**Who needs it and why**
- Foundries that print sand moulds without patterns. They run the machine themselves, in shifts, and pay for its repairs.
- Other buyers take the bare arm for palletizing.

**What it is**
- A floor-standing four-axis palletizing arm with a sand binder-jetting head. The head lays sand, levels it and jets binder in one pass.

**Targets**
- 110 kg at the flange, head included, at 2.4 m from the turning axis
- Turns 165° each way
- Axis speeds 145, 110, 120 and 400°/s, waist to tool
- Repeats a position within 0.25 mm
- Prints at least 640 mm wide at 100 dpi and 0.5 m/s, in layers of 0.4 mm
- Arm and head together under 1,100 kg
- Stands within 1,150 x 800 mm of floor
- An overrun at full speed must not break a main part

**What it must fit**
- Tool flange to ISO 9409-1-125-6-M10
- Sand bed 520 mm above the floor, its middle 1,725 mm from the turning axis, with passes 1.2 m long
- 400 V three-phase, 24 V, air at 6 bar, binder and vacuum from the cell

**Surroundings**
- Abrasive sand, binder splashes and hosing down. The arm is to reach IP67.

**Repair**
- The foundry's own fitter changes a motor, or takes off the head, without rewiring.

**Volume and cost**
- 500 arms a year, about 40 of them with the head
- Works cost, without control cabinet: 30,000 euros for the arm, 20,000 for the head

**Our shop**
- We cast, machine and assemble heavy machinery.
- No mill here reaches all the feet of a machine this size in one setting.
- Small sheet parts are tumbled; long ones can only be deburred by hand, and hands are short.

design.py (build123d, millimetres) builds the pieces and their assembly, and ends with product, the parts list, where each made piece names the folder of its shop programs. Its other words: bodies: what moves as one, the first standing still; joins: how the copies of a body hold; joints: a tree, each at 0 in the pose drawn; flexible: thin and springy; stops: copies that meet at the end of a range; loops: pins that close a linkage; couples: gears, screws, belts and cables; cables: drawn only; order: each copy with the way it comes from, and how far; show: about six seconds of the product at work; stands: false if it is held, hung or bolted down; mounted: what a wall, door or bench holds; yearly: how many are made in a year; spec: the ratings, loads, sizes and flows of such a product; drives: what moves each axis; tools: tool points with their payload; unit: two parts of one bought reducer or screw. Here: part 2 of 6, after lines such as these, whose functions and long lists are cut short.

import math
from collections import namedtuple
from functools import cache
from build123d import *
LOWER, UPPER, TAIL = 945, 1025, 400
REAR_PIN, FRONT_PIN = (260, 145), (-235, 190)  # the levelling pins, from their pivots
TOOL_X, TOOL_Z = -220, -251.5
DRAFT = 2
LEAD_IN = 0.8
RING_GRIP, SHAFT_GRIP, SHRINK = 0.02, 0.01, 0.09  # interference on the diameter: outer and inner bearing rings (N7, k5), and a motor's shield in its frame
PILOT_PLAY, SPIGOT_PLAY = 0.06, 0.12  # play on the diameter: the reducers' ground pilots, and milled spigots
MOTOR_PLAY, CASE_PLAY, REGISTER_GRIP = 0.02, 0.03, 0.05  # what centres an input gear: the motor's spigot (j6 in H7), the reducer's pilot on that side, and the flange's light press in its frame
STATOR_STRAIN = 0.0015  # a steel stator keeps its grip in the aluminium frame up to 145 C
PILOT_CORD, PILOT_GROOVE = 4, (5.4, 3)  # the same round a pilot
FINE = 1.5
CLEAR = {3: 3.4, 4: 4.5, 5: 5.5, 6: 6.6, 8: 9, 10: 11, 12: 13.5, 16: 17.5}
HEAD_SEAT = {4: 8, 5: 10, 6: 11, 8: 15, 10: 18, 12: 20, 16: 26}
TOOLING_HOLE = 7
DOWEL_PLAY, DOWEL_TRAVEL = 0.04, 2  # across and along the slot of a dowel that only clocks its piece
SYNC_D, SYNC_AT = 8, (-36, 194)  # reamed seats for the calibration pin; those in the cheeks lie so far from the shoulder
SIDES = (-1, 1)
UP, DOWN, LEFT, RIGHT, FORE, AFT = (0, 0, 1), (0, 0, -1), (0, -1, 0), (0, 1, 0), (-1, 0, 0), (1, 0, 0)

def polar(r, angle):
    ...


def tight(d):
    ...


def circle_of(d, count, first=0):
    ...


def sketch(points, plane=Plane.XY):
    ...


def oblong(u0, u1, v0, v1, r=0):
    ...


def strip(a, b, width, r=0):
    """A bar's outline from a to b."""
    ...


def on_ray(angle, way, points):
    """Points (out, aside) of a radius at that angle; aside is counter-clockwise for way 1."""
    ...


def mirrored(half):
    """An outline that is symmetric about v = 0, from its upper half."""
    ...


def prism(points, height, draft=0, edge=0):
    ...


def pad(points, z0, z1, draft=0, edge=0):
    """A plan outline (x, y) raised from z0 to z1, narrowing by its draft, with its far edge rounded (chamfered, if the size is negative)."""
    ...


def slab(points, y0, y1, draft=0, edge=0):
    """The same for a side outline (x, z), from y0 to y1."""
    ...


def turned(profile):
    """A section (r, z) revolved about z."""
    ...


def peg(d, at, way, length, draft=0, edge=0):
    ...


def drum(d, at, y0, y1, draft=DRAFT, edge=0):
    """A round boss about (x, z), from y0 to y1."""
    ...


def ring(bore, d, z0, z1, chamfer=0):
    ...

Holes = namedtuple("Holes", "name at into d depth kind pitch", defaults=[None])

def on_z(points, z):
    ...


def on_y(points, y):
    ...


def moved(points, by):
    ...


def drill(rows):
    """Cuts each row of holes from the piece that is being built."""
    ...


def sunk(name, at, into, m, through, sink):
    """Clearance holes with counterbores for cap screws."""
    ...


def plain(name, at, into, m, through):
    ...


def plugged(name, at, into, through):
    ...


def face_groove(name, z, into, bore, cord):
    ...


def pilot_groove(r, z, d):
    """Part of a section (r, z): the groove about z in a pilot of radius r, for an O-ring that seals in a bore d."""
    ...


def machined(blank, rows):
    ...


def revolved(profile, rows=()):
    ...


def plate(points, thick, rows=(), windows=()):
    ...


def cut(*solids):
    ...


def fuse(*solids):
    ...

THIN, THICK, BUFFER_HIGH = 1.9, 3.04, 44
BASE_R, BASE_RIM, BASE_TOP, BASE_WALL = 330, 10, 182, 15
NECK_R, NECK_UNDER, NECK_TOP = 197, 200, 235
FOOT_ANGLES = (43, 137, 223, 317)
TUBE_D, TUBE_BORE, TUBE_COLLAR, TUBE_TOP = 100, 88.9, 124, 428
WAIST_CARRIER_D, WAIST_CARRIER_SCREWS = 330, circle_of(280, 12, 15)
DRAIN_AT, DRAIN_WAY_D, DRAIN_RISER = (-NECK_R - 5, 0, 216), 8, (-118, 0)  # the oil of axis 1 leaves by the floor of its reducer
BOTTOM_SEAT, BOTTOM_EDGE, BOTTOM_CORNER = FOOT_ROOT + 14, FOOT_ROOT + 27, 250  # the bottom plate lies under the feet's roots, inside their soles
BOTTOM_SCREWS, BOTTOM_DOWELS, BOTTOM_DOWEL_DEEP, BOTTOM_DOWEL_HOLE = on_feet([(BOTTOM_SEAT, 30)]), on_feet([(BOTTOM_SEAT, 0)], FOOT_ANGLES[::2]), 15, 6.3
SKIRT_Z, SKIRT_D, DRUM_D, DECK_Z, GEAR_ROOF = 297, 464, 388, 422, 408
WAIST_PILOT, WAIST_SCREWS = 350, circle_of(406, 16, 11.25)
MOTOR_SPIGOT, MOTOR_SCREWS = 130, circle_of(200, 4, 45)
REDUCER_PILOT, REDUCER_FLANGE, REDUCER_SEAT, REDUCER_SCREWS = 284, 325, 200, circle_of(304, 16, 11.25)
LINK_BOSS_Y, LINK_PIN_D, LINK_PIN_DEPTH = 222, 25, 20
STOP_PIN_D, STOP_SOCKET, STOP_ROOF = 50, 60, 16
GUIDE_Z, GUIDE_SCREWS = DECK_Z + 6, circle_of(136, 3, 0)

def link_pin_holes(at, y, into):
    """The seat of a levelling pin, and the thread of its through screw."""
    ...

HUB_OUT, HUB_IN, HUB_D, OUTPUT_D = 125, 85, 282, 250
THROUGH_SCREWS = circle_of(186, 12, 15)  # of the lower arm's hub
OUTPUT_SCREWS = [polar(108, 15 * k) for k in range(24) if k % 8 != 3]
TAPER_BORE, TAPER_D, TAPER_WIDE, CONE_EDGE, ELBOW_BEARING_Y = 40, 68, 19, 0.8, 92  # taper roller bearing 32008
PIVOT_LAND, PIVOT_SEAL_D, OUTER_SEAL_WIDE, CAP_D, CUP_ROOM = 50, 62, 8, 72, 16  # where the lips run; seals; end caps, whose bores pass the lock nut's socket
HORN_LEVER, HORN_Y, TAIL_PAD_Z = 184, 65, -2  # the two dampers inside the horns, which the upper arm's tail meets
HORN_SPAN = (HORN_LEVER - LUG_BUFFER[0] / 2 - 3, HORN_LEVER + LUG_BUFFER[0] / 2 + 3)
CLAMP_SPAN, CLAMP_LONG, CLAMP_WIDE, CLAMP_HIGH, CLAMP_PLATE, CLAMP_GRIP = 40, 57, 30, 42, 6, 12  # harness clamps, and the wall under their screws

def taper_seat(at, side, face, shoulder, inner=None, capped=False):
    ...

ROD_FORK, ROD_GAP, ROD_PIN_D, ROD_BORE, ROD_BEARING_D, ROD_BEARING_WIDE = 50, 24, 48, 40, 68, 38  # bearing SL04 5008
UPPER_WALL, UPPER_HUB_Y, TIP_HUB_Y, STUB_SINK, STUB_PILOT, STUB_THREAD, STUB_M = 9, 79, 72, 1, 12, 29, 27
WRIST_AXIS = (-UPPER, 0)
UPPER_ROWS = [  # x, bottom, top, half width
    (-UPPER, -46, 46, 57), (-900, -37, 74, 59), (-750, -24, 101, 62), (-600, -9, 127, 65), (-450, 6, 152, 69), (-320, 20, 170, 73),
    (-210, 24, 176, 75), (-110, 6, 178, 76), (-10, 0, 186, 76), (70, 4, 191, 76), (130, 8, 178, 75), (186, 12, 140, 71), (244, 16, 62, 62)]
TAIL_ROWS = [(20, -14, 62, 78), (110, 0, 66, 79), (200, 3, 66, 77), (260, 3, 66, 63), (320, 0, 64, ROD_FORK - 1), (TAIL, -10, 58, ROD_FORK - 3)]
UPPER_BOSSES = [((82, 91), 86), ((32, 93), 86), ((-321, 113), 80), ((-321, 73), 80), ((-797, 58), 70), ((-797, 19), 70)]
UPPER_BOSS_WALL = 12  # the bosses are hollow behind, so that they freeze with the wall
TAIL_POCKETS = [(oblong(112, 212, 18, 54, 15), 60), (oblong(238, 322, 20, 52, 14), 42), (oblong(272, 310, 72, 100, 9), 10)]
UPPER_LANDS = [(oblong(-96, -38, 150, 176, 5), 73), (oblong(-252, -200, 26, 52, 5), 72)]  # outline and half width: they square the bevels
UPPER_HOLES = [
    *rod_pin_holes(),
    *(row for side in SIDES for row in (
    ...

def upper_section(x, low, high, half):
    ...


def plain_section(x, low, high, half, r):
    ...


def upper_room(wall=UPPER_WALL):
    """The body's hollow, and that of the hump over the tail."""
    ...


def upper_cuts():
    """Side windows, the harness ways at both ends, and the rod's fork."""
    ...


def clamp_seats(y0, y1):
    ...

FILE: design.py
def boss_hollows(more=0):
    return [drum(30 + 3 * more, at, side * (y - 30), side * (y - UPPER_BOSS_WALL + more), 20, 3) for at, y in UPPER_BOSSES for side in SIDES]


def upper_hubs():
    return [drum(d, at, 0, side * y, 1.5, edge) for side in SIDES for d, at, y, edge in ((140, (0, 0), UPPER_HUB_Y, 0), (98, WRIST_AXIS, TIP_HUB_Y, 0))]


@cache
def upper_skin():
    with BuildPart() as arm:
        add(Solid.make_loft([plain_section(*row, 11) for row in TAIL_ROWS]))
        fuse(slab([(250, 58), (266, 108, 5), (316, 108, 5), (326, 56)], -24, 24), *(drum(128, (TAIL, 0), 0, side * ROD_FORK, DRAFT, 4) for side in SIDES))
        fuse(Solid.make_loft([upper_section(*row) for row in UPPER_ROWS]), *(drum(34, at, side * (y - 15), side * y, 6, 2) for at, y in UPPER_BOSSES for side in SIDES))
        fuse(*(slab(land, 0, side * half, DRAFT, -1.5) for land, half in UPPER_LANDS for side in SIDES))
        fuse(*(slab(oblong(*HORN_SPAN, TAIL_PAD_Z, 15, 2), side * 30, side * (HORN_Y + 13), 0, -1.5) for side in SIDES))
        cut(*(slab(pocket, side * (y + 28), side * y, 6, 4) for pocket, y in TAIL_POCKETS for side in SIDES))
    return arm.part


@cache
def upper_casting():
    with BuildPart() as arm:
        add(upper_skin())
        cut(upper_room())
        cut(*boss_hollows())
        fuse(*upper_hubs(), *clamp_seats(0, 9))
        cut(*upper_cuts(), *clamp_seats(-30, 0))
    return arm.part


def make_upper_arm():
    return machined(upper_casting(), UPPER_HOLES)


# ---------------------------------------------------------------- rods and triangle, each parted at y = 0
LINK_BEARING_D, LINK_BEARING_WIDE, LINK_EYE = 52, 20.6, 22  # bearing 3205-2RS
DRIVE_EYE, THRUST_D, THRUST_SINK = 19, 82, 2  # the thrust washers sit in the eyes
TRIANGLE_Y, TRIANGLE_BOSS, TRIANGLE_HUB = 198, 24, 48
REAR_ROD_Y, FRONT_ROD_Y, REAR_ROD_BOW = LINK_BOSS_Y + LINK_EYE + 4, TRIANGLE_Y - TRIANGLE_BOSS - LINK_EYE - 4, 65


def link_eye(at, side):
    """The bearing goes in from that side, down to a shoulder."""
    deep = LINK_EYE + LINK_BEARING_WIDE / 2
    return [Holes("Bearing seat", on_y([at], side * LINK_EYE), (0, -side, 0), LINK_BEARING_D - RING_GRIP, deep, "fit"),
            Holes("Pin way", on_y([at], -side * LINK_EYE), (0, side, 0), 44, 2 * LINK_EYE - deep, "through")]


def web_holes(points):
    """A rod or the triangle is screwed to its fixture through these"""
    return Holes("Tooling holes", on_y(points, 8), LEFT, TOOLING_HOLE, 16, "through")


DRIVE_ROD_HOLES = [web_holes([(0, 96), (0, LOWER - 96)]), *(Holes("Washer seats", on_y([(0, 0), (0, LOWER)], side * DRIVE_EYE), (0, -side, 0), THRUST_D, THRUST_SINK, "flat") for side in SIDES),
                   Holes("Bearing seats", on_y([(0, 0), (0, LOWER)], DRIVE_EYE - THRUST_SINK), LEFT, ROD_BEARING_D - RING_GRIP, 2 * (DRIVE_EYE - THRUST_SINK), "fit")]
REAR_ROD_HOLES = [web_holes([(29, 90), (29, LOWER - 90)]), *link_eye((0, 0), 1), *link_eye((0, LOWER), 1)]
FRONT_ROD_HOLES = [web_holes([(-80, 0), (80 - UPPER, 0)]), *link_eye((0, 0), -1), *link_eye((-UPPER, 0), 1)]
TRIANGLE_INNER, TRIANGLE_WEB = 56, 20
HUB_FLAT = on_ray(217, 1, oblong(45, 75, -60, 60))  # the front rod passes here when axis 3 overruns
TRIANGLE_BARS = [(REAR_PIN, (10, 18)), (FRONT_PIN, (-10, 18)), ((REAR_PIN[0], REAR_PIN[1] + 12), (FRONT_PIN[0], FRONT_PIN[1] + 10))]


def along(bar, share):
    return tuple(a + (b - a) * share for a, b in zip(*bar))


TRIANGLE_HOLES = [
    web_holes([along(bar, share) for bar in TRIANGLE_BARS[:2] for share in (0.28, 0.7)]),
    *taper_seat((0, 0), 1, TRIANGLE_HUB, 0, capped=True), *taper_seat((0, 0), -1, TRIANGLE_INNER, TRIANGLE_WEB),
    Holes("Shaft way", [(0, 0, 0)], LEFT, PIVOT_SEAL_D, TRIANGLE_WEB, "through"),
    *link_pin_holes(REAR_PIN, TRIANGLE_BOSS, LEFT), *link_pin_holes(FRONT_PIN, -TRIANGLE_BOSS, RIGHT)]


def ribbed_rod(shank, groove, eyes, eye_d, eye_half, half, web):
    """A rod of H section between two eyes."""
    with BuildPart() as rod:
        for side in SIDES:
            add(slab(shank, 0, side * half, 3, 4))
            add([drum(eye_d, at, 0, side * eye_half, 3, 3) for at in eyes])
            cut(slab(groove, side * (half + 0.5), side * web / 2, 12, 4))
    return rod.part


def waisted(length, end, middle, start, run, r):
    """A straight shank along z that flares into its eyes."""
    half = [(start, end, r), (run, middle, 150), (length - run, middle, 150), (length - start, end, r)]
    return [(v, u, r) for u, v, r in mirrored(half)]


@cache
def drive_rod_casting():
    return ribbed_rod(waisted(LOWER, 50, 32, 20, 90, 6), oblong(-20, 20, 74, LOWER - 74, 16), [(0, 0), (0, LOWER)], 122, DRIVE_EYE, DRIVE_EYE - 1, 14)


@cache
def rear_rod_casting():
    def bowed(half, start, r):
        x = REAR_ROD_BOW * start / 205
        back = [(x + half * 1.1, start, r), (REAR_ROD_BOW + half, 200, 220), (REAR_ROD_BOW + half, LOWER - 200, 220), (x + half * 1.1, LOWER - start, r)]
        return back + [(x - half * 1.1, LOWER - start, r), (REAR_ROD_BOW - half, LOWER - 208, 180), (REAR_ROD_BOW - half, 208, 180), (x - half * 1.1, start, r)]
    return ribbed_rod(bowed(25, 10, 6), bowed(15, 62, 10), [(0, 0), (0, LOWER)], 100, LINK_EYE, 19, 14)


@cache
def front_rod_casting():
    shank = [(-z, x, r) for x, z, r in waisted(UPPER, 33, 23, 14, 130, 6)]
    return ribbed_rod(shank, oblong(-UPPER + 62, -62, -13, 13, 11), [(0, 0), (-UPPER, 0)], 88, LINK_EYE, 16, 12)


@cache
def triangle_casting():
    with BuildPart() as triangle:
        for side in SIDES:
            fuse(*(slab(strip(a, b, 42, 8), 0, side * 19, 3, 4) for a, b in TRIANGLE_BARS))
            fuse(*(slab(web, 0, side * 8, 3) for web in ([REAR_PIN, (160, 160), (172, 104)], [FRONT_PIN, (-150, 186), (-168, 140)])))
            fuse(drum(124, (0, 0), 0, TRIANGLE_HUB if side > 0 else -TRIANGLE_INNER, DRAFT, 4), drum(98, REAR_PIN, 0, side * TRIANGLE_BOSS, 3, 3), drum(86, FRONT_PIN, 0, side * TRIANGLE_BOSS, 3, 3))
            for bar in TRIANGLE_BARS:
                cut(slab(strip(along(bar, 0.22), along(bar, 0.76), 22, 9), side * 19.5, side * 8, 12, 3))
        cut(slab(HUB_FLAT, -TRIANGLE_INNER - 1, -30, DRAFT))
    return triangle.part


def make_drive_rod():
    return machined(drive_rod_casting(), DRIVE_ROD_HOLES)


def make_rear_rod():
    return machined(rear_rod_casting(), REAR_ROD_HOLES)


def make_front_rod():
    return machined(front_rod_casting(), FRONT_ROD_HOLES)


def make_triangle():
    return machined(triangle_casting(), TRIANGLE_HOLES)


# ---------------------------------------------------------------- wrist housing
WRIST_GAP, WRIST_OUT, WRIST_BEARING_Y, WRIST_DECK, WRIST_UNDER = 76, 130, 86, -120, -178
TOWER_Y = FRONT_ROD_Y - LINK_EYE - 4
TOOL_PILOT, TOOL_CASE_SCREWS = 156, circle_of(174, 12, 15)
SMALL_SPIGOT, SMALL_SCREWS = 80, circle_of(136, 4, 45)
BRACKET_SCREWS, LAMP_SCREWS = [(-232, 92), (-236, 122)], [(-258, 176), (-258, 204)]
SYNC_PAD_Y, SYNC_SCREWS = -99, [(TOOL_X + side * 14, WRIST_UNDER + 7) for side in SIDES]
WRIST_HOLES = [
    Holes("Tooling holes", on_y([(-225, -70), (-185, -30), (-205, 50)], WRIST_GAP), RIGHT, TOOLING_HOLE, TOWER_Y - 14 - WRIST_GAP, "through"),
    *(row for side in SIDES for row in taper_seat((0, 0), side, WRIST_OUT, WRIST_BEARING_Y, WRIST_GAP, True)),
    *link_pin_holes(FRONT_PIN, TOWER_Y, LEFT),
    Holes("Reducer pilot", [(TOOL_X, 0, WRIST_UNDER)], UP, TOOL_PILOT, 38, "sealed fit"),
    Holes("Reducer screws", on_z(moved(TOOL_CASE_SCREWS, (TOOL_X, 0)), WRIST_UNDER), UP, 8, 16, "tap"),
    Holes("Motor spigot", [(TOOL_X, 0, WRIST_UNDER + 38)], UP, SMALL_SPIGOT, WRIST_DECK - WRIST_UNDER - 38, "fit"),
    Holes("Motor screws", on_z(moved(SMALL_SCREWS, (TOOL_X, 0)), WRIST_DECK), DOWN, 8, 13, "tap"),
    Holes("Bracket screws", on_y(BRACKET_SCREWS + LAMP_SCREWS, WRIST_GAP), RIGHT, 6, 12, "tap"),
    plugged("Oil filler", [(TOOL_X - 70, 0, WRIST_DECK)], DOWN, WRIST_DECK - WRIST_UNDER - 38),
    Holes("Sync seat", [(TOOL_X, SYNC_PAD_Y, WRIST_UNDER + 16)], RIGHT, SYNC_D, 10, "dowel"),  # over the one in the tool flange when axis 4 is at zero
    Holes("Sync screws", on_y(SYNC_SCREWS, SYNC_PAD_Y), RIGHT, 4, 8, "tap"),
]


@cache
def wrist_casting():
    arm = [(-20, 42), (-172, -112, 40), (-215, -122, 6), (-215, -144, 6), (-112, -144, 20), (26, -36)]
    tower = [(-30, 20), (-112, 4, 40), (-150, 30, 50), (-200, 200), (-268, 190), (-246, 20, 200), (-262, -110, 20), (-250, -138), (-110, -138), (-10, -30)]
    gear_case = [(0, WRIST_UNDER), (96, WRIST_UNDER), (97, -148, 4), (106, -144, 3), (106, -128, 4), (96, WRIST_DECK - 3), (94, WRIST_DECK), (0, WRIST_DECK)]
    with BuildPart() as wrist:
        fuse(Pos(TOOL_X, 0, 0) * turned(gear_case), pad(oblong(TOOL_X - 21, TOOL_X + 21, SYNC_PAD_Y, -88, 2), WRIST_UNDER, -151))
        add(pad(mirrored([(TOOL_X, 100), (-108, 112, 10)]), -143, WRIST_DECK - 4))
        add(slab([(-120, -142), (-52, -90, 4), (-62, -76, 4), (-135, -126)], -90, 90))
        add(slab(tower, WRIST_GAP, TOWER_Y - 14, DRAFT, 6))
        for side in SIDES:
            add(slab(arm, side * WRIST_GAP, side * (WRIST_OUT - 8), DRAFT, 4))
            add(drum(100, (0, 0), side * WRIST_GAP, side * WRIST_OUT, DRAFT, 3))
            cut(slab([(-54, -14, 8), (-158, -120, 5), (-116, -128, 10), (-22, -54, 8)], side * WRIST_OUT, side * (WRIST_OUT - 26), 8, 3))
        add(drum(90, FRONT_PIN, WRIST_GAP, TOWER_Y))
    return wrist.part


def make_wrist_housing():
    return machined(wrist_casting(), WRIST_HOLES)


def hexagon(flats):
    return circle_of(flats / math.cos(math.radians(30)), 6)


@cache
def cap_screw(m, length):
    head, key = {3: (5.5, 2.5), 4: (7, 3), 5: (8.5, 4), 6: (10, 5), 8: (13, 6), 10: (16, 8), 12: (18, 10), 16: (24, 14)}[m]
    with BuildPart() as screw:
        add(turned([(0, -length), (m / 2, -length, -0.1 * min(m, 6)), (m / 2, 0), (head / 2, 0), (head / 2, m, -m / 11), (0, m)]))
        cut(pad(hexagon(key), 0.45 * m, m))
    return screw.part


@cache
def button_screw(m, length):
    head, high, key = {4: (7.6, 2.2, 2.5), 5: (9.5, 2.75, 3), 6: (10.5, 3.3, 4), 8: (14, 4.4, 5)}[m]
    with BuildPart() as screw:
        add(turned([(0, -length), (m / 2, -length, -0.1 * min(m, 6)), (m / 2, 0), (head / 2, 0), (head / 2, 0.2 * high), (0.38 * head, 0.66 * high), (0.24 * head, high), (0, high)]))
        cut(pad(hexagon(key), 0.35 * high, high))
    return screw.part


def set_screw(m, length):
    with BuildPart() as screw:
        add(turned(ring(0, m, -length, 0, 0.1 * m)))
        cut(pad(hexagon(m / 2), -m / 2, 0))
    return screw.part


def dowel(d, length):
    return revolved(ring(0, d, 0, length, 0.06 * d))


def washer(bore, d, thick):
    return revolved(ring(bore, d, 0, thick))


def push_plug(hole, d, high, deep):
    """The panel lies under z = 0; the shank is 0.1 over its hole."""
    return revolved([(0, -deep), (hole / 2 + 0.05, -deep, -0.8), (hole / 2 + 0.05, 0), (d / 2, 0), (d / 2, high, high / 2), (0, high)])


def panel_nut(m, flats, high):
    return plate(hexagon(flats), high, [Holes("Thread", [(0, 0, 0)], UP, m, high, "through")])


def make_lock_nut():
    """KM8, M40 x 1.5."""
    with BuildPart() as nut:
        add(turned([(20, 0), (25, 0), (29, 2), (29, 9, -0.5), (20, 9)]))
        cut(*(Rot(0, 0, a) * pad(oblong(26.5, 31, -3, 3), 0, 9) for a in range(0, 360, 90)))
    return nut.part


def bearing_ring(bore, d, wide, outer):
    r, deep = bore / 2 + 0.33 * (d - bore) / 2, (d - bore) / 2
    play = 0.04 * outer
    race = [(r + play, 0.22 * wide - play), (r + 0.42 * deep + play, 0.3 * wide - play), (r + 0.42 * deep + play, 0.7 * wide + play), (r + play, 0.78 * wide + play)]
    if outer:
        rim = d / 2 - 0.28 * deep
        return revolved([(d / 2, 0, -0.5), (d / 2, wide, -0.5), (rim, wide), (rim, wide - 0.6), (r + play, wide - 0.6), *race[::-1], (r + play, 0.6), (rim, 0.6), (rim, 0)])
    return revolved([(bore / 2, 0, -0.5), (r, 0), *race, (r, wide), (bore / 2, wide, -0.5)])


def make_taper_cup():
    return revolved([(28.2, 0), (TAPER_D / 2, 0, -0.8), (TAPER_D / 2, 14.5), (31.8, 14.5)])


def make_taper_cone():
    return revolved([(TAPER_BORE / 2, 0, -CONE_EDGE), (24, 0), (24, 2), (28.65, 2), (32, 15.5), (27, 16.5), (27, TAPER_WIDE), (TAPER_BORE / 2, TAPER_WIDE, -CONE_EDGE)])


def lip_seal(bore, d, wide):
    r, deep = bore / 2, (d - bore) / 2
    return revolved([(r + 0.2 * deep, 0), (d / 2, 0, -0.5), (d / 2, wide), (r + 0.72 * deep, wide), (r + 0.72 * deep, 0.3 * wide), (r + 0.3 * deep, 0.3 * wide), (r + 0.3 * deep, 0.9 * wide), (r, 0.7 * wide)])


def make_end_cap():
    """A steel cup in a rubber jacket, which is 0.3 over its bore."""
    r = (CAP_D + 0.3) / 2
    return revolved([(0, 0), (r, 0, -0.6), (r, -9, -0.6), (CAP_D / 2 - 2.5, -9), (CAP_D / 2 - 2.5, -1.5), (0, -1.5)])


def make_oil_plug():
    with BuildPart() as plug:
        add(turned([(0, -12), (10, -12, -0.8), (10, 0), (12.5, 0), (12.5, 4, -0.6), (0, 4)]))
        cut(pad(hexagon(10), -3.5, 4))
    return plug.part


def make_drain_coupling():
    return revolved([(0, -12), (10, -12, -0.8), (10, 0), (14, 0), (14, 6), (17, 6), (17, 28, 4), (0, 28)])


def gland(m, flats, bore, thread):
    with BuildPart() as body:
        add(turned([(bore / 2, -thread), (m / 2, -thread, -0.6), (m / 2, 0), (0.45 * flats, 0), (0.45 * flats, 0.95 * flats, 0.2 * flats), (bore / 2, 0.95 * flats)]))
        add(panel_nut(bore + 2, flats, 0.25 * flats))
    return body.part


def bulkhead_socket(m):
    return revolved([(0, -22), (m / 2, -22, -1), (m / 2, 0), (m / 2 + 5, 0), (m / 2 + 5, 4), (m / 2 + 1, 4), (m / 2 + 1, 26, -1), (m / 2 - 3, 26), (m / 2 - 3, 10), (0, 10)])


def make_tool_plug():
    """On a socket M25."""
    return revolved([(0, 10), (9.4, 10, -0.6), (9.4, 26), (13.55, 26), (13.55, 12), (17, 12, -1), (17, 34, -1), (12, 34), (11, 60, 3), (0, 60)])


UNION_THREAD = 14


def make_bulkhead_union():
    with BuildPart() as union:
        add(turned([(2, -22), (UNION_THREAD / 2, -22, -0.8), (UNION_THREAD / 2, 0), (6, 0), (6, 13, -0.8), (2, 13)]))
        add(panel_nut(6, 17, 6))
    return union.part


def o_ring(bore, cord):
    with BuildPart() as ring:
        Torus((bore + cord) / 2, cord / 2)
    return ring.part


def pilot_o_ring(d):
    return o_ring(d - 2 * PILOT_GROOVE[1], PILOT_CORD)


def grommet(hole, bore, d, panel, lip):
    """The panel lies under z = 0."""
    r = 0.4 * lip
    return revolved([(bore / 2, -panel - lip, r / 2), (d / 2, -panel - lip, r), (d / 2, -panel, r), (hole / 2, -panel), (hole / 2, 0), (d / 2, 0, r), (d / 2, lip, r), (bore / 2, lip, r / 2)])


Lug = namedtuple("Lug", "stud wide thick long tube")
LUGS = {3: Lug(3, 5.5, 0.8, 14, 3), 4: Lug(4, 8, 1.6, 18, 4.2), 6: Lug(6, 10, 1.7, 23, 5.5)}


def ring_terminal(stud):
    """The wire leaves along +x."""
    _, wide, thick, long, tube = LUGS[stud]
    with BuildPart() as lug:
        add(pad([(-wide / 2, -wide / 2, wide / 2), (wide / 2, -wide / 2), (wide, -tube / 3), (wide, tube / 3), (wide / 2, wide / 2), (-wide / 2, wide / 2, wide / 2)], 0, thick))
        add(peg(tube, (0.8 * wide, 0, tube / 2 + 0.1), AFT, long - 1.3 * wide))
        drill([Holes("Stud", [(0, 0, 0)], UP, stud + 0.3, thick, "through")])
    return lug.part


CLAMP_BORE, INSERT_SQUEEZE = 30, 1
BUNDLE = [(0, 7.5, 10), (-9.5, 4, 6), (9.5, 4, 6), (9.5, -4, 6), (0, -8, 9), (-9.5, -4, 6), (0, -0.5, 3)]  # place and size of the tool cable, binder, vacuum, air, motor 4's two leads and the lamp's
CLAMP_TAPS = [Holes("Plate", [(side * CLAMP_SPAN / 2, 0, CLAMP_HIGH) for side in SIDES], UP, 6, CLAMP_PLATE, "through")]

def make_harness_clamp():
    """Both halves with their tapped plate; the harness runs along y."""
    block = pad(oblong(-CLAMP_LONG / 2, CLAMP_LONG / 2, -CLAMP_WIDE / 2, CLAMP_WIDE / 2, 6), 0, CLAMP_HIGH + CLAMP_PLATE)
    return machined(block, [*CLAMP_TAPS, plain("Screws", on_z(CLAMP_TAPS[0].at, 0), UP, 6, CLAMP_HIGH), Holes("Harness", [(0, -CLAMP_WIDE / 2, CLAMP_HIGH / 2)], RIGHT, CLAMP_BORE, CLAMP_WIDE, "through")])


def make_clamp_insert():
    """The clamp squeezes it shut on each line
    A knife slit runs from each hole to the edge"""
    return revolved(ring(0, CLAMP_BORE + INSERT_SQUEEZE, 0, CLAMP_WIDE), [Holes("Line", [(x, y, 0)], UP, d, CLAMP_WIDE, "through") for x, y, d in BUNDLE])


def make_standoff():
    with BuildPart() as post:
        add(pad(hexagon(7), 0, POST_HIGH))
        add(turned(ring(0, 4, -6, 0, 0.3)))
        cut(turned(ring(0, 4, 2, POST_HIGH)))
    return post.part


def keyway(key, d):
    """Key (width, height, length, middle) on a shaft of diameter d: the key's own solid, on the shaft's +x side."""
    wide, high, long, middle = key
    return Plane((d / 2 - 0.6 * high, 0, middle), RIGHT, AFT) * prism(oblong(-wide / 2, wide / 2, -long / 2, long / 2, wide / 2), high)


def hub_keyway(key, d, z0, z1):
    return pad(oblong(0, d / 2 + 0.4 * key[1] + 0.2, -key[0] / 2, key[0] / 2), z0, z1)


def parallel_key(key, d):
    with BuildPart() as piece:
        add(keyway(key, d))
    return piece.part


# ---------------------------------------------------------------- servo motors: z runs back from the mounting face
Motor = namedtuple("Motor", "size plate spigot bolts bolt bore frame_end length tie tie_m nose nose_d key front seal stator rotor shield rear brake brake_key resolver gland earth core nose_screw socket window")
Socket = namedtuple("Socket", "half deep grip proud")  # its half width and its depth in the cover; the same of the plug's head, which stands outside
MAIN = Motor(175, 18, MOTOR_SPIGOT, MOTOR_SCREWS, 12, 150, 181, 222, (79, 34), 6, (-67, -12), 28, (8, 7, 40, -40), (35, 72, 17, 5), 52, (92, 26, 104),
             (40, 35, 95), (110, 130), (25, 52, 15), (130, 45), (8, 7, 18, 143), (16, 52, 24), 20, 4, 4, 12, Socket(22, 22, 24, 12), (30, 36))
SMALL = Motor(118, 12, SMALL_SPIGOT, SMALL_SCREWS, 8, 100, 140, 175, (53, 23), 4, (-34, -8), 16, (5, 5, 18, -21), (20, 47, 14, 4), 35, (58, 22, 78),
              (24, 30, 70), (84, 100), (15, 35, 11), (84, 36), (5, 5, 14, 110), (9, 37, 16), 16, 3, 2.5, 6, Socket(11, 18, 17, 24), (18, 24))
SPIGOT_HIGH, SEAL_WIDE = 5, 7
CENTRING_RIM, CENTRING_PLAY = 3, 0.04  # of the brake in the shield, and of the resolver on the brake
WAVE_ROOM, SLIDING_PLAY = 2, 0.02  # the rear bearing floats against a wave washer; it and the keyed gears slide on
REGISTER_LONG, STOP_RIM = 6, 5  # the flange's register runs on as a rim, up to the stator's stack
SOCKET_SINK, SOCKET_FLANGE = 6, 2.5
GASKET, GASKET_FITTED, GLAND_HOOD, HOOD_FOOT, HOOD_ROOF, GLAND_BOX = 2, 1.6, 20, 6, 7, 32  # a main motor's glands stand on a hood that has room for the plug's head


def quartered(points):
    return [(*tuple(Vector(*p[:2]).rotate(Axis.Z, a))[:2], *p[2:]) for a in range(0, 360, 90) for p in points]


def motor_outline(m):
    half = m.size / 2
    return quartered([(half, 0.48 * half, 1.5), (0.89 * half, 0.51 * half, 2), (0.84 * half, 0.56 * half, 4), (0.66 * half, 0.66 * half, 0.4 * half), (0.56 * half, 0.84 * half, 4),
                      (0.51 * half, 0.89 * half, 2), (0.48 * half, half, 1.5)])


def register_end(m):
    return m.front[3] + m.front[2]


def brake_screws(m):
    return circle_of(m.brake[0] - 2.2 * m.tie_m, 3, 90)


def brake_back(m):
    return m.shield[1] + m.brake[1]


def resolver_screws(m):
    return circle_of(m.resolver[1] + 11, 2)


def window_z(m):
    return (m.frame_end + m.length) / 2 - 2


def window_face(m):
    """On a pad, so that its threads stay outside the cover's screw."""
    return -m.tie[0] - HEAD_SEAT[m.tie_m] / 2 - 12


def window(m):
    """In the cover's side (x, z): the recess for the socket's flange."""
    return oblong(-m.window[0], m.window[0], window_z(m) - m.gland / 2 - 2, window_z(m) + m.gland / 2 + 2, 5)


def window_screws(m):
    return [(side * m.window[1], window_z(m)) for side in SIDES]


def window_rim(m):
    return oblong(-m.window[1] - 5, m.window[1] + 5, window_z(m) - m.gland / 2 - 6.5, window_z(m) + m.gland / 2 + 6.5, 4)


def gland_places(m):
    return [(side * 0.85 * m.gland, window_z(m)) for side in SIDES]


def socket_screws(m):
    return [(side * (m.socket.half + m.window[0]) / 2, window_z(m)) for side in SIDES]


def socket_outline(m, less=0):
    return oblong(less - m.socket.half, m.socket.half - less, window_z(m) - m.gland / 2 + less, window_z(m) + m.gland / 2 - less, 5)


def lead_ways(m):
    """One for each phase's core in its sleeve, and one for the thermistor's pair."""
    r = (m.bore + m.brake[0]) / 4
    return [polar(r, -90 + (k - 1.5) * math.degrees((m.core + 5) / r)) for k in range(4)]


def earth_place(m):
    return Pos((m.bore + m.brake[0]) / 4, 0, m.shield[1] + CENTRING_RIM) * Rot(0, 0, -90)


def frame_bore(m):
    return round(m.bore * (1 - STATOR_STRAIN), 2)


def motor_flange_holes(m):
    return [face_groove("Oil seal", 0, UP, m.spigot + 6, 2.5), plain("Mounting holes", on_z(m.bolts, 0), UP, m.bolt, m.plate), *sunk("Tie screws", on_z(quartered([m.tie]), 0), UP, m.tie_m, m.plate, m.tie_m + 1)]


def motor_flange_outline(m):
    return oblong(-m.size / 2, m.size / 2, -m.size / 2, m.size / 2, m.size / 14)


def motor_flange_profile(m):
    """Spigot, register, the stator's stop, and the seats of bearing and seal."""
    spigot, register, far, stop = (m.spigot - MOTOR_PLAY) / 2, (frame_bore(m) + REGISTER_GRIP) / 2, 0.75 * m.size, m.rotor[1] - 0.1
    room, seat, way, floor = m.bore / 2 - STOP_RIM, (m.front[1] - RING_GRIP) / 2, m.front[0] / 2 + 5.5, SEAL_WIDE - SPIGOT_HIGH
    return [(m.seal / 2, -SPIGOT_HIGH, -LEAD_IN), (spigot, -SPIGOT_HIGH, -0.5), (spigot, 0), (far, 0), (far, m.plate), (register, m.plate), (register, m.plate + REGISTER_LONG),
            (register - 0.3, m.plate + REGISTER_LONG + 1), (register - 0.3, stop, -0.5), (room, stop, -0.5), (room, register_end(m)), (seat, register_end(m), -LEAD_IN), (seat, m.front[3]),
            (way, m.front[3]), (way, floor), (m.seal / 2, floor)]


def motor_flange(m):
    with BuildPart() as flange:
        revolve(sketch(motor_flange_profile(m), Plane.XZ), Axis.Z)
        add(pad(motor_flange_outline(m), -SPIGOT_HIGH, m.rotor[1]), mode=Mode.INTERSECT)
        drill(motor_flange_holes(m))
    return flange.part


def motor_frame_holes(m):
    deep = 2.7 * m.tie_m
    return [Holes("Tie screws", on_z(quartered([m.tie]), m.plate), UP, m.tie_m, round(deep), "tap"), Holes("Cover screws", on_z(quartered([m.tie]), m.frame_end), DOWN, m.tie_m, round(deep), "tap"),
            face_groove("Frame seal", m.plate, UP, m.bore + 4, 1.8)]


def motor_frame_bore(m):
    r, seat = frame_bore(m) / 2, (m.bore - SHRINK) / 2
    return [(0, m.plate), (r + LEAD_IN, m.plate), (r, m.plate + LEAD_IN), (r, m.stator[2]), (seat - 2, m.stator[2]), (seat - 2, m.shield[0]), (seat, m.shield[0]),
            (seat, m.frame_end - LEAD_IN), (seat + LEAD_IN, m.frame_end), (0, m.frame_end)]


def motor_frame(m):
    with BuildPart() as frame:
        extrude(sketch(motor_outline(m), Plane.XY.offset(m.plate)), m.frame_end - m.plate)
        cut(turned(motor_frame_bore(m)))
        drill(motor_frame_holes(m))
    return frame.part


def motor_shield_profile(m):
    (z0, z1), seat, rim, pilot = m.shield, (m.rear[1] + SLIDING_PLAY) / 2, m.bore / 2, (m.brake[0] + CENTRING_PLAY) / 2
    way, floor = m.rear[1] / 2 - 4, z0 + m.rear[2] + WAVE_ROOM
    return [(seat, z0, -0.5), (rim, z0, -0.8), (rim, z1 + CENTRING_RIM, -0.5), (pilot, z1 + CENTRING_RIM, -0.3), (pilot, z1), (way, z1), (way, floor), (seat, floor)]


def motor_shield_holes(m):
    thick = m.shield[1] - m.shield[0]
    return [Holes("Brake screws", on_z(brake_screws(m), m.shield[1]), DOWN, m.tie_m, thick, "tap through"),
            Holes("Lead ways", on_z(lead_ways(m), m.shield[1] + CENTRING_RIM), DOWN, m.core + 1.5, thick + CENTRING_RIM, "through"),
            Holes("Earth screw", [tuple(earth_place(m).position)], DOWN, m.earth, 10, "tap")]


def motor_cover_holes(m):
    high = m.length - m.frame_end
    return [*sunk("Cover screws", on_z(quartered([m.tie]), m.length), DOWN, m.tie_m, high, high - 4 * m.tie_m + 2), face_groove("Frame seal", m.frame_end, UP, m.bore + 4, 1.8),
            Holes("Window screws", on_y(window_screws(m), window_face(m)), RIGHT, 4, 8, "tap"), Holes("Socket screws", on_y(socket_screws(m), window_face(m) + SOCKET_SINK), RIGHT, 3, 7, "tap")]


def motor_cover_room(m):
    r = m.bore / 2
    return turned([(0, m.frame_end - 4), (r + 0.2, m.frame_end - 4), (r - 1, m.length - 5, 4), (0, m.length - 5)])


def motor_cover_casting(m, stock=3):
    with BuildPart() as cover:
        fuse(pad(motor_outline(m), m.frame_end, m.length, 1.1), pad(oblong(-m.window[1] - 6.5, m.window[1] + 6.5, window_face(m) - stock, -m.bore / 3, 2), m.frame_end, m.length, 1.1))
        cut(motor_cover_room(m))
    return cover.part


def motor_cover(m):
    with BuildPart() as cover:
        add(motor_cover_casting(m))
        cut(pad(oblong(-m.size / 2, m.size / 2, -m.size, window_face(m)), m.frame_end, m.length), slab(window(m), window_face(m), window_face(m) + SOCKET_SINK))
        cut(slab(socket_outline(m), window_face(m), -m.bore / 3))
        drill(motor_cover_holes(m))
    return cover.part


def window_gasket_holes(m):
    return [plain("Screws", on_z(window_screws(m), 0), UP, 4, GASKET)]


def window_gasket(m):
    return plate(window_rim(m), GASKET, window_gasket_holes(m), [window(m)])


GLAND_HOOD_HALF, GLAND_HOOD_ROOM = MAIN.window[0] + 1, [(x - math.copysign(2, x), z, r) for x, z, r in window(MAIN)]
GLAND_HOOD_HOLES = [plain("Screws", on_z(window_screws(MAIN), 0), UP, 4, HOOD_FOOT), Holes("Glands", on_z(gland_places(MAIN), GLAND_HOOD), DOWN, MAIN.gland, HOOD_ROOF, "tap through", FINE)]
GLAND_BOX_FOOT = window_z(SMALL) - 34
GLAND_BOX_OUTLINE, GLAND_BOX_MOUTHS = oblong(-34, 34, GLAND_BOX_FOOT, SMALL.length - 2, 6), [(x, GLAND_BOX_FOOT, GLAND_BOX / 2 + 1) for x, _ in gland_places(SMALL)]
GLAND_BOX_HOLES = [plain("Screws", on_z(window_screws(SMALL), 0), UP, 4, GLAND_BOX), Holes("Glands", GLAND_BOX_MOUTHS, RIGHT, SMALL.gland, 11, "tap", FINE), Holes("Lead ways", GLAND_BOX_MOUTHS, RIGHT, 11, 28, "blind")]


def make_gland_hood():
    """It covers the plug, and slides back along the leads when its glands are slackened."""
    with BuildPart() as hood:
        extrude(sketch(window_rim(MAIN)), GLAND_HOOD)
        cut(pad(GLAND_HOOD_ROOM, 0, GLAND_HOOD - HOOD_ROOF), *(pad(oblong(side * GLAND_HOOD_HALF, side * MAIN.size, 0, 2 * MAIN.length), HOOD_FOOT, GLAND_HOOD) for side in SIDES))
        drill(GLAND_HOOD_HOLES)
    return hood.part


def make_gland_box():
    with BuildPart() as box:
        extrude(sketch(GLAND_BOX_OUTLINE), GLAND_BOX)
        cut(pad(window(SMALL), 0, GLAND_BOX - 4))
        drill(GLAND_BOX_HOLES)
    return box.part


def make_main_window_gasket():
    return window_gasket(MAIN)


def make_small_window_gasket():
    return window_gasket(SMALL)


def plug_outline(m, play=0):
    """One corner is cut off as its key."""
    half, high = m.socket.half - 3 + play, m.gland / 2 - 3 + play
    return [(-half, window_z(m) - high, 2), (half, window_z(m) - high, 2), (half, window_z(m) + high, -4), (-half, window_z(m) + high, 2)]


def socket_back(m):
    return window_face(m) + m.socket.deep


def motor_socket(m):
    floor, half, high = window_face(m) + SOCKET_SINK, m.window[0] - 0.3, m.gland / 2 + 1.7
    with BuildPart() as socket:
        fuse(slab(socket_outline(m, 0.2), floor - SOCKET_FLANGE, socket_back(m)), slab(oblong(-half, half, window_z(m) - high, window_z(m) + high, 5), floor - SOCKET_FLANGE, floor))
        cut(slab(plug_outline(m, 0.05), window_face(m), socket_back(m) - 4))
        drill([plain("Screws", on_y(socket_screws(m), floor), LEFT, 3, SOCKET_FLANGE)])
    return socket.part


def plug_back(m):
    return window_face(m) - m.socket.proud


def motor_plug(m):
    """The main motors' leads enter its back, those of motor 4 its side."""
    with BuildPart() as plug:
        add(slab(plug_outline(m), socket_back(m) - 4, window_face(m)))
        add(slab(oblong(-m.socket.grip, m.socket.grip, window_z(m) - m.gland / 2 + 1, window_z(m) + m.gland / 2 - 1, 3), window_face(m), plug_back(m), 0, 1))
    return plug.part


def wave_washer(m):
    d, sheet = m.rear[1] - 1, 0.4
    rise = WAVE_ROOM + 0.2 - sheet
    with BuildPart() as spring:
        with BuildSketch(Plane.XZ):
            with BuildLine():
                arcs = [ThreePointArc((-d / 2 - 0.5, z), (0, z + rise), (d / 2 + 0.5, z)) for z in (-0.1, sheet - 0.1)]
                for end in (0, 1):
                    Line(arcs[0] @ end, arcs[1] @ end)
            make_face()
        extrude(amount=d, both=True)
        add(turned(ring(d - 6, d, -1, WAVE_ROOM + 1)), mode=Mode.INTERSECT)
    return spring.part


def nose_end(m):
    """Short of the gear's bore, so that the screw draws the gear against the shoulder."""
    return m.nose[0] + 1


def motor_shaft_holes(m):
    return [Holes("Gear screw", [(0, 0, nose_end(m))], UP, m.nose_screw, 2.5 * m.nose_screw, "tap")]


def motor_shaft_steps(m):
    """Diameter, start and end of nose, front bearing, collar, rotor seat, collar, rear bearing with the brake's hub, and resolver."""
    end, back = register_end(m), brake_back(m) + 3
    return [(m.nose_d - SLIDING_PLAY, nose_end(m), m.nose[1]), (m.front[0] + SHAFT_GRIP, m.nose[1], end), (m.front[0] + 8, end, m.rotor[1]), (tight(m.rotor[0]), m.rotor[1], m.rotor[2] + 2),
            (m.rear[0] + 6, m.rotor[2] + 2, m.shield[0]), (m.rear[0] + SHAFT_GRIP, m.shield[0], back), (tight(m.resolver[0]), back, back + m.resolver[2] - 4)]


def shaft_profile(steps):
    rim = [(d / 2, z, -0.5 * ((k < 2 and z == z0) or (k > 2 and z == z1))) for k, (d, z0, z1) in enumerate(steps) for z in (z0, z1)]
    return [(0, steps[0][1]), *rim, (0, steps[-1][2])]


def motor_shaft(m):
    with BuildPart() as shaft:
        revolve(sketch(shaft_profile(motor_shaft_steps(m)), Plane.XZ), Axis.Z)
        cut(keyway(m.key, m.nose_d), keyway(m.brake_key, m.rear[0]))
        drill(motor_shaft_holes(m))
    return shaft.part


def stator(m):
    bore, z0, z1 = m.stator
    r, rim = bore / 2, m.bore / 2
    return revolved([(r + 2, z0, 3), (rim - 8, z0, 3), (rim - 8, m.rotor[1]), (rim, m.rotor[1]), (rim, z1), (r + 2, z1, 3), (r + 2, m.rotor[2]), (r, m.rotor[2]), (r, m.rotor[1]), (r + 2, m.rotor[1])])


def rotor(m):
    return revolved(ring(m.rotor[0], m.stator[0] - 2, m.rotor[1], m.rotor[2], 0.5))


def brake_disc_profile(m, play=0):
    z, hub, disc = m.shield[1], m.rear[0] / 2 + 8 + play, m.brake[0] / 2 - 2.4 * m.tie_m + play
    return [(m.rear[0] / 2, z + 1 - 10 * play), (hub, z + 1 - 10 * play), (hub, z + 6 - play), (disc, z + 6 - play), (disc, z + 12 + play), (hub, z + 12 + play), (hub, z + 24 + play), (m.rear[0] / 2, z + 24 + play)]


def brake_taps(m):
    return [Holes("Resolver screws", on_z(resolver_screws(m), brake_back(m)), DOWN, 4, 8, "flat")]


def brake(m):
    with BuildPart() as body:
        add(turned(ring(m.rear[0] + 4, m.brake[0], m.shield[1], brake_back(m), 1)))
        add(turned(ring(m.resolver[1] + 20 + CENTRING_PLAY, m.resolver[1] + 26, brake_back(m), brake_back(m) + CENTRING_RIM)))
        cut(turned(brake_disc_profile(m, 0.2)))
        drill([plain("Screws", on_z(brake_screws(m), m.shield[1]), UP, m.tie_m, m.brake[1]), *brake_taps(m)])
    return body.part


def brake_disc(m):
    with BuildPart() as disc:
        add(turned(brake_disc_profile(m)))
        cut(hub_keyway(m.brake_key, m.rear[0], m.shield[1], brake_back(m)))
    return disc.part


def resolver_stator(m):
    z, (_, d, long) = brake_back(m), m.resolver
    return revolved([(0.31 * d, z), (d / 2 + 10, z), (d / 2 + 10, z + 3), (d / 2, z + 3), (d / 2, z + long), (0.31 * d, z + long)], [plain("Screws", on_z(resolver_screws(m), z), UP, 4, 3)])


def resolver_rotor(m):
    return revolved(ring(m.resolver[0], 0.6 * m.resolver[1], brake_back(m) + 3, brake_back(m) + m.resolver[2] - 1, 0.3))


def make_main_flange():
    return motor_flange(MAIN)


def make_main_frame():
    return motor_frame(MAIN)


def make_main_shield():
    return revolved(motor_shield_profile(MAIN), motor_shield_holes(MAIN))


def make_main_cover():
    return motor_cover(MAIN)


def make_main_shaft():
    return motor_shaft(MAIN)


def make_small_flange():
    return motor_flange(SMALL)


def make_small_frame():
    return motor_frame(SMALL)


def make_small_shield():
    return revolved(motor_shield_profile(SMALL), motor_shield_holes(SMALL))


def make_small_cover():
    return motor_cover(SMALL)


def make_small_shaft():
    return motor_shaft(SMALL)


# ---------------------------------------------------------------- axis 1 gearing, drawn in place
MODULE, PINION_TEETH, WHEEL_TEETH, BACKLASH = 2.5, 32, 120, 0.15
WHEEL_Z, WHEEL_TOP, WHEEL_PILOT, WHEEL_SCREWS = 378, 403, 126, circle_of(154, 6)
WAIST_LUG_Z, PINION_FACE, PINION_HUB = 274, 30, 54
WAIST_BORE, WAIST_SEAL_Z, TUBE_SEAL_Z = 108, 306, 236
WAIST_RATIO, ARM_RATIO, TOOL_RATIO = 35.6, 171, 57
WAIST_CASE_HOLES = [plain("Screws", on_z(WAIST_SCREWS, WAIST_LUG_Z), UP, 12, SKIRT_Z - WAIST_LUG_Z)]
WAIST_CARRIER_TAPS = [Holes("Base screws", on_z(WAIST_CARRIER_SCREWS, NECK_TOP - 5), UP, 16, 28, "flat")]
WAIST_INPUT_TAPS = [Holes("Wheel screws", on_z(WHEEL_SCREWS, WHEEL_Z), DOWN, 8, 18, "flat")]


def make_waist_case():
    r, pilot = WAIST_CARRIER_D / 2 + 0.1, (WAIST_PILOT - PILOT_PLAY) / 2
    with BuildPart() as case:
        add(turned([(r, NECK_TOP + 2), (NECK_R - 4, NECK_TOP + 2, -2), (NECK_R - 4, SKIRT_Z - 12), (NECK_R + 6, SKIRT_Z - 10), (NECK_R + 6, SKIRT_Z), (pilot, SKIRT_Z),
                    *pilot_groove(pilot, WAIST_SEAL_Z, WAIST_PILOT), (pilot, 335, -1), (r, 335), (r, 308), (r - 15, 308), (r - 15, 262), (r, 262)]))
        fuse(*(Rot(0, 0, 11.25 + 22.5 * k) * pad(oblong(180, 217, -17, 17, 5), WAIST_LUG_Z, SKIRT_Z) for k in range(len(WAIST_SCREWS))))
        drill(WAIST_CASE_HOLES)
    return case.part


def make_waist_carrier():
    r, z = (WAIST_CARRIER_D - PILOT_PLAY) / 2, NECK_TOP - 5
    return revolved([(WAIST_BORE / 2, z, -1.5), (r, z, -1), (r, 261.9), (r - 15, 261.9), (r - 15, 308.1), (r, 308.1), (r, 338), (90.1, 338), (90.1, 322.1), (96.1, 322.1), (96.1, 299.9), (WAIST_BORE / 2, 299.9)],
                    [*WAIST_CARRIER_TAPS, Holes("Oil way", on_z([DRAIN_RISER], z), UP, DRAIN_WAY_D, 338 - z, "through")])


def make_waist_input():
    r, pilot = WAIST_BORE / 2, (WHEEL_PILOT - PILOT_PLAY) / 2
    return revolved([(r, 300), (96, 300), (96, 322), (90, 322), (90, WHEEL_Z), (pilot, WHEEL_Z), (pilot, WHEEL_Z + 12, -0.8), (r, WHEEL_Z + 12)], WAIST_INPUT_TAPS)


def gear_outline(teeth):
    """Involute teeth of 20 degrees, the first on +x."""
    pitch = MODULE * teeth / 2
    base, tip, root = pitch * math.cos(math.radians(20)), pitch + MODULE, pitch - 1.25 * MODULE
    involute = lambda r: math.degrees(math.sqrt(max(r * r / base / base - 1, 0)) - math.acos(min(base / r, 1)))
    half = lambda r: math.degrees((math.pi * MODULE / 2 - BACKLASH) / 2 / pitch) + involute(pitch) - involute(r)
    edges = []
    for k in range(teeth):
        a, b = 360 * k / teeth, 360 * (k + 1) / teeth
        rise, fall = ([polar(r, a + way * half(r)) for r in (root, pitch, tip)[::-way]] for way in SIDES)
        edges += [Edge.make_three_point_arc(*rise), Edge.make_line(rise[-1], fall[0]), Edge.make_three_point_arc(*fall), Edge.make_line(fall[-1], polar(root, b - half(root)))]
    return Face(Wire(edges))


WHEEL_PROFILE = ring(WHEEL_PILOT, MODULE * (WHEEL_TEETH + 2), WHEEL_Z, WHEEL_TOP)
WHEEL_HOLES = sunk("Screws", on_z(WHEEL_SCREWS, WHEEL_TOP), DOWN, 8, WHEEL_TOP - WHEEL_Z, 9) + [Holes("Tooling holes", on_z(circle_of(230, 3), WHEEL_TOP), DOWN, TOOLING_HOLE, WHEEL_TOP - WHEEL_Z, "through")]
PINION_PROFILE = [(MAIN.nose_d / 2, MAIN.nose[0]), (MODULE * (PINION_TEETH + 2) / 2, MAIN.nose[0]), (MODULE * (PINION_TEETH + 2) / 2, MAIN.nose[0] + PINION_FACE),
                  (PINION_HUB / 2, MAIN.nose[0] + PINION_FACE), (PINION_HUB / 2, MAIN.nose[1], -1), (MAIN.nose_d / 2, MAIN.nose[1], -0.5)]


def make_centre_gear():
    with BuildPart() as wheel:
        extrude(Pos(0, 0, WHEEL_Z) * gear_outline(WHEEL_TEETH), WHEEL_TOP - WHEEL_Z, UP)
        cut(turned(ring(0, WHEEL_PILOT, WHEEL_Z, WHEEL_TOP)))
        drill(WHEEL_HOLES)
    return wheel.part


def make_pinion():
    with BuildPart() as pinion:
        extrude(Pos(0, 0, MAIN.nose[0]) * gear_outline(PINION_TEETH), PINION_FACE, UP)
        add(turned([(0, MAIN.nose[0] + PINION_FACE), *PINION_PROFILE[3:5], (0, MAIN.nose[1])]))
        cut(turned([(0, MAIN.nose[0]), PINION_PROFILE[0], (MAIN.nose_d / 2, MAIN.nose[1] - 0.5), (MAIN.nose_d / 2 + 0.5, MAIN.nose[1]), (0, MAIN.nose[1])]), hub_keyway(MAIN.key, MAIN.nose_d, *MAIN.nose))
    return pinion.part


PINION_WASHER = 10
PINION_WASHER_PROFILE = ring(CLEAR[MAIN.nose_screw], 44, 0, PINION_WASHER, 0.5)


def make_pinion_washer():
    return revolved(PINION_WASHER_PROFILE)


TUBE_FOOT, TUBE_LAND = (TUBE_D - SPIGOT_PLAY) / 2, (WAIST_BORE - 2 * SPIGOT_PLAY) / 2
TUBE_FLARE, TUBE_FLARE_LONG = 3, 10  # of its lower mouth, on which the harness leans
TUBE_PROFILE = [(TUBE_BORE / 2 + TUBE_FLARE, NECK_UNDER + 2, -0.5), (TUBE_FOOT, NECK_UNDER + 2, -1), (TUBE_FOOT, NECK_TOP - 13), (TUBE_COLLAR / 2, NECK_TOP - 13), (TUBE_COLLAR / 2, NECK_TOP - 5.1),
                (TUBE_LAND, NECK_TOP - 5.1), *pilot_groove(TUBE_LAND, TUBE_SEAL_Z, WAIST_BORE), (TUBE_LAND, TUBE_SEAL_Z + 7, -1), (TUBE_D / 2, TUBE_SEAL_Z + 7),
                (TUBE_D / 2, TUBE_TOP + 4, -2), (TUBE_BORE / 2, TUBE_TOP + 4, -1.5), (TUBE_BORE / 2, NECK_UNDER + 2 + TUBE_FLARE_LONG)]
# The stop pin stands plain in its socket and is meant to bend: at 9 kN m it takes up the 4 kJ of a full overrun in 26 degrees, and is then renewed through the base's front pocket.
STOP_PIN_R = (STOP_PIN_D - PILOT_PLAY) / 2
STOP_PIN_PROFILE = [(0, -125), (24, -125, -2), (24, -118), (22, -114), (22, -58), (STOP_PIN_R, -55), (STOP_PIN_R, STOP_SOCKET, -1.5), (0, STOP_SOCKET)]
STOP_PIN_HOLES = [Holes("Screw", [(0, 0, STOP_SOCKET)], DOWN, 10, 18, "tap")]
# The harness is gripped in the base's port and in the guide on the frame, and nowhere between. Its lines lie untied and greased in a loop on the bottom plate,
# rise close together round axis 1, and are free of twist with that axis at zero
GRIP_THICK, GRIP_D, GRIP_Z, PORT_GRIP_X, GUIDE_FOOT, RISER_R = 12, 84, TUBE_TOP + 32, 340, 8, 16
WAIST_LOOP_R, WAIST_LOOP_Z, WAIST_LOOP_FOOT = 110, BASE_RIM + 20, -125  # the loop's bends, its middle's height, and the way from the axis to where it leaves the plate
GUIDE_PROFILE = [(TUBE_D / 2 + 2, GUIDE_Z), (75, GUIDE_Z), (75, GUIDE_Z + GUIDE_FOOT, -1), (56, GUIDE_Z + GUIDE_FOOT), (56, GRIP_Z + GRIP_THICK + 1, -2), (GRIP_D / 2, GRIP_Z + GRIP_THICK + 1, -1),
                 (GRIP_D / 2, GRIP_Z), (38, GRIP_Z, -1), (38, TUBE_TOP + 6, -2), (TUBE_D / 2 + 2, TUBE_TOP + 6)]
GUIDE_HOLES = [plain("Screws", on_z(GUIDE_SCREWS, GUIDE_Z + GUIDE_FOOT), DOWN, 6, GUIDE_FOOT)]


def make_cable_guide():
    return revolved(GUIDE_PROFILE, GUIDE_HOLES)


def make_cable_tube():
    return revolved(TUBE_PROFILE)


def make_bottom_plate():
    """It keeps the harness's loop off the floor. One dowel stands in a hole, the other in a slot."""
    (cos, sin), r = polar(1, FOOT_ANGLES[0]), BOTTOM_DOWEL_HOLE / 2
    rim = mirrored([(BOTTOM_EDGE / cos, 0, BOTTOM_CORNER), (0, BOTTOM_EDGE / sin, BOTTOM_CORNER), (-BOTTOM_EDGE / cos, 0, BOTTOM_CORNER)])
    slot = on_ray(FOOT_ANGLES[2], 1, oblong(BOTTOM_SEAT - r - DOWEL_TRAVEL / 2, BOTTOM_SEAT + r + DOWEL_TRAVEL / 2, -r, r, r))
    return plate(rim, THIN, [plain("Screws", on_z(BOTTOM_SCREWS, 0), UP, 6, THIN), Holes("Dowel", on_z(BOTTOM_DOWELS[:1], 0), UP, BOTTOM_DOWEL_HOLE, THIN, "through")], [slot])


def make_stop_pin():
    return revolved(STOP_PIN_PROFILE, STOP_PIN_HOLES)


# ---------------------------------------------------------------- axes 2, 3 and 4: reducers from their output faces
ARM_GEAR_LONG, TOOL_GEAR_LONG = 132, 58
CASE_Z, CASE_THICK, COVER_PILOT = REDUCER_SEAT - HUB_OUT, 24, 240
COVER_Y, COVER_FLANGE, COVER_DRUM, COVER_HIGH = REDUCER_SEAT + CASE_THICK, 16, 64, 114
COVER_PLUGS = [(20, 105), (20, -107)]
COVER_R, COVER_LAND, COVER_SCALLOP = 163, 10, 30  # a land stands on the flange, and is scalloped round each screw
COVER_HALF = 89.5  # of the motor's square, at its root
TOOL_OUTPUT_Z, TOOL_OUTPUT_D, TOOL_OUTPUT_SCREWS = -205, 120, circle_of(58, 6)
TOOL_CASE_Z = WRIST_UNDER - TOOL_OUTPUT_Z
TOOL_SEAL_Z = TOOL_CASE_Z + 9
ARM_CARRIER_TAPS = [Holes("Hub screws", on_z(OUTPUT_SCREWS, 0), UP, 12, 26, "flat")]
THROUGH_CARRIER_HOLES = sunk("Hub screws", on_z(THROUGH_SCREWS, 118), DOWN, 16, 118, 28)
TOOL_CARRIER_TAPS = [Holes("Flange screws", on_z(TOOL_OUTPUT_SCREWS, 0), UP, 10, 20, "flat")]
TOOL_CASE_TAPS = [plugged("Oil drain", [(-76, 0, 9)], AFT, 76 - TOOL_OUTPUT_D / 2 + 0.5)]
OUTPUT_DOWEL = polar(47, 30)  # clocks the tool flange on the reducer


def make_arm_case():
    r, top, pilot = OUTPUT_D / 2 + 0.1, CASE_Z + CASE_THICK, (REDUCER_PILOT - PILOT_PLAY) / 2
    return revolved([(r, 8), (pilot, 8, -1.5), (pilot, CASE_Z), (REDUCER_FLANGE / 2, CASE_Z), (REDUCER_FLANGE / 2, top), ((COVER_PILOT - CASE_PLAY) / 2, top), ((COVER_PILOT - CASE_PLAY) / 2, top + 6, -0.8),
                     (114.1, top + 6), (114.1, 80), (106.1, 80), (106.1, 36), (r, 36)], [plain("Screws", on_z(REDUCER_SCREWS, CASE_Z), UP, 12, CASE_THICK)])


def arm_carrier(rows):
    r = (OUTPUT_D - PILOT_PLAY) / 2
    return revolved([(0, 0), (r, 0, -0.8), (r, 35.9), (106, 35.9), (106, 80.1), (114, 80.1), (114, 118, -2), (18.1, 118), (18.1, 76), (0, 76)], rows)


def input_gear(m, stem, hub, length):
    """Keyed on the motor's shaft, and drawn home by a screw through its middle."""
    with BuildPart() as gear:
        add(turned([(0, -length), (stem / 2, -length, -1), (stem / 2, m.nose[0] - 8), (hub / 2, m.nose[0] - 4), (hub / 2, m.nose[1], -1), (m.nose_d / 2, m.nose[1]), (m.nose_d / 2, m.nose[0] - 1), (0, m.nose[0] - 1)]))
        cut(hub_keyway(m.key, m.nose_d, m.nose[0], m.nose[1]))
        drill(input_gear_holes(m, length))
    return gear.part


def input_gear_holes(m, length):
    return sunk("Screw", [(0, 0, -length)], UP, m.nose_screw, length + m.nose[0], 2 * m.nose_screw)


def make_tool_case():
    r, z, pilot = TOOL_OUTPUT_D / 2 + 0.1, TOOL_CASE_Z, (TOOL_PILOT - CASE_PLAY) / 2
    return revolved([(r, 3), (76, 3, -1), (76, z - 12), (95, z - 12, -1), (95, z), (pilot, z), *pilot_groove(pilot, TOOL_SEAL_Z, TOOL_PILOT), (pilot, z + 28, -1),
                     (r, z + 28), (r, 42), (r - 8, 42), (r - 8, 22), (r, 22)], [plain("Screws", on_z(TOOL_CASE_SCREWS, z - 12), UP, 8, 12), *TOOL_CASE_TAPS])


def make_tool_carrier():
    r = (TOOL_OUTPUT_D - PILOT_PLAY) / 2
    return revolved([(0, 0), (r, 0, -0.5), (r, 21.9), (r - 8, 21.9), (r - 8, 42.1), (r, 42.1), (r, 58), (17, 58), (17, 42), (8.1, 42), (8.1, 24), (0, 24)],
                    [*TOOL_CARRIER_TAPS, Holes("Dowel", on_z([OUTPUT_DOWEL], 0), UP, 10, 12, "flat")])
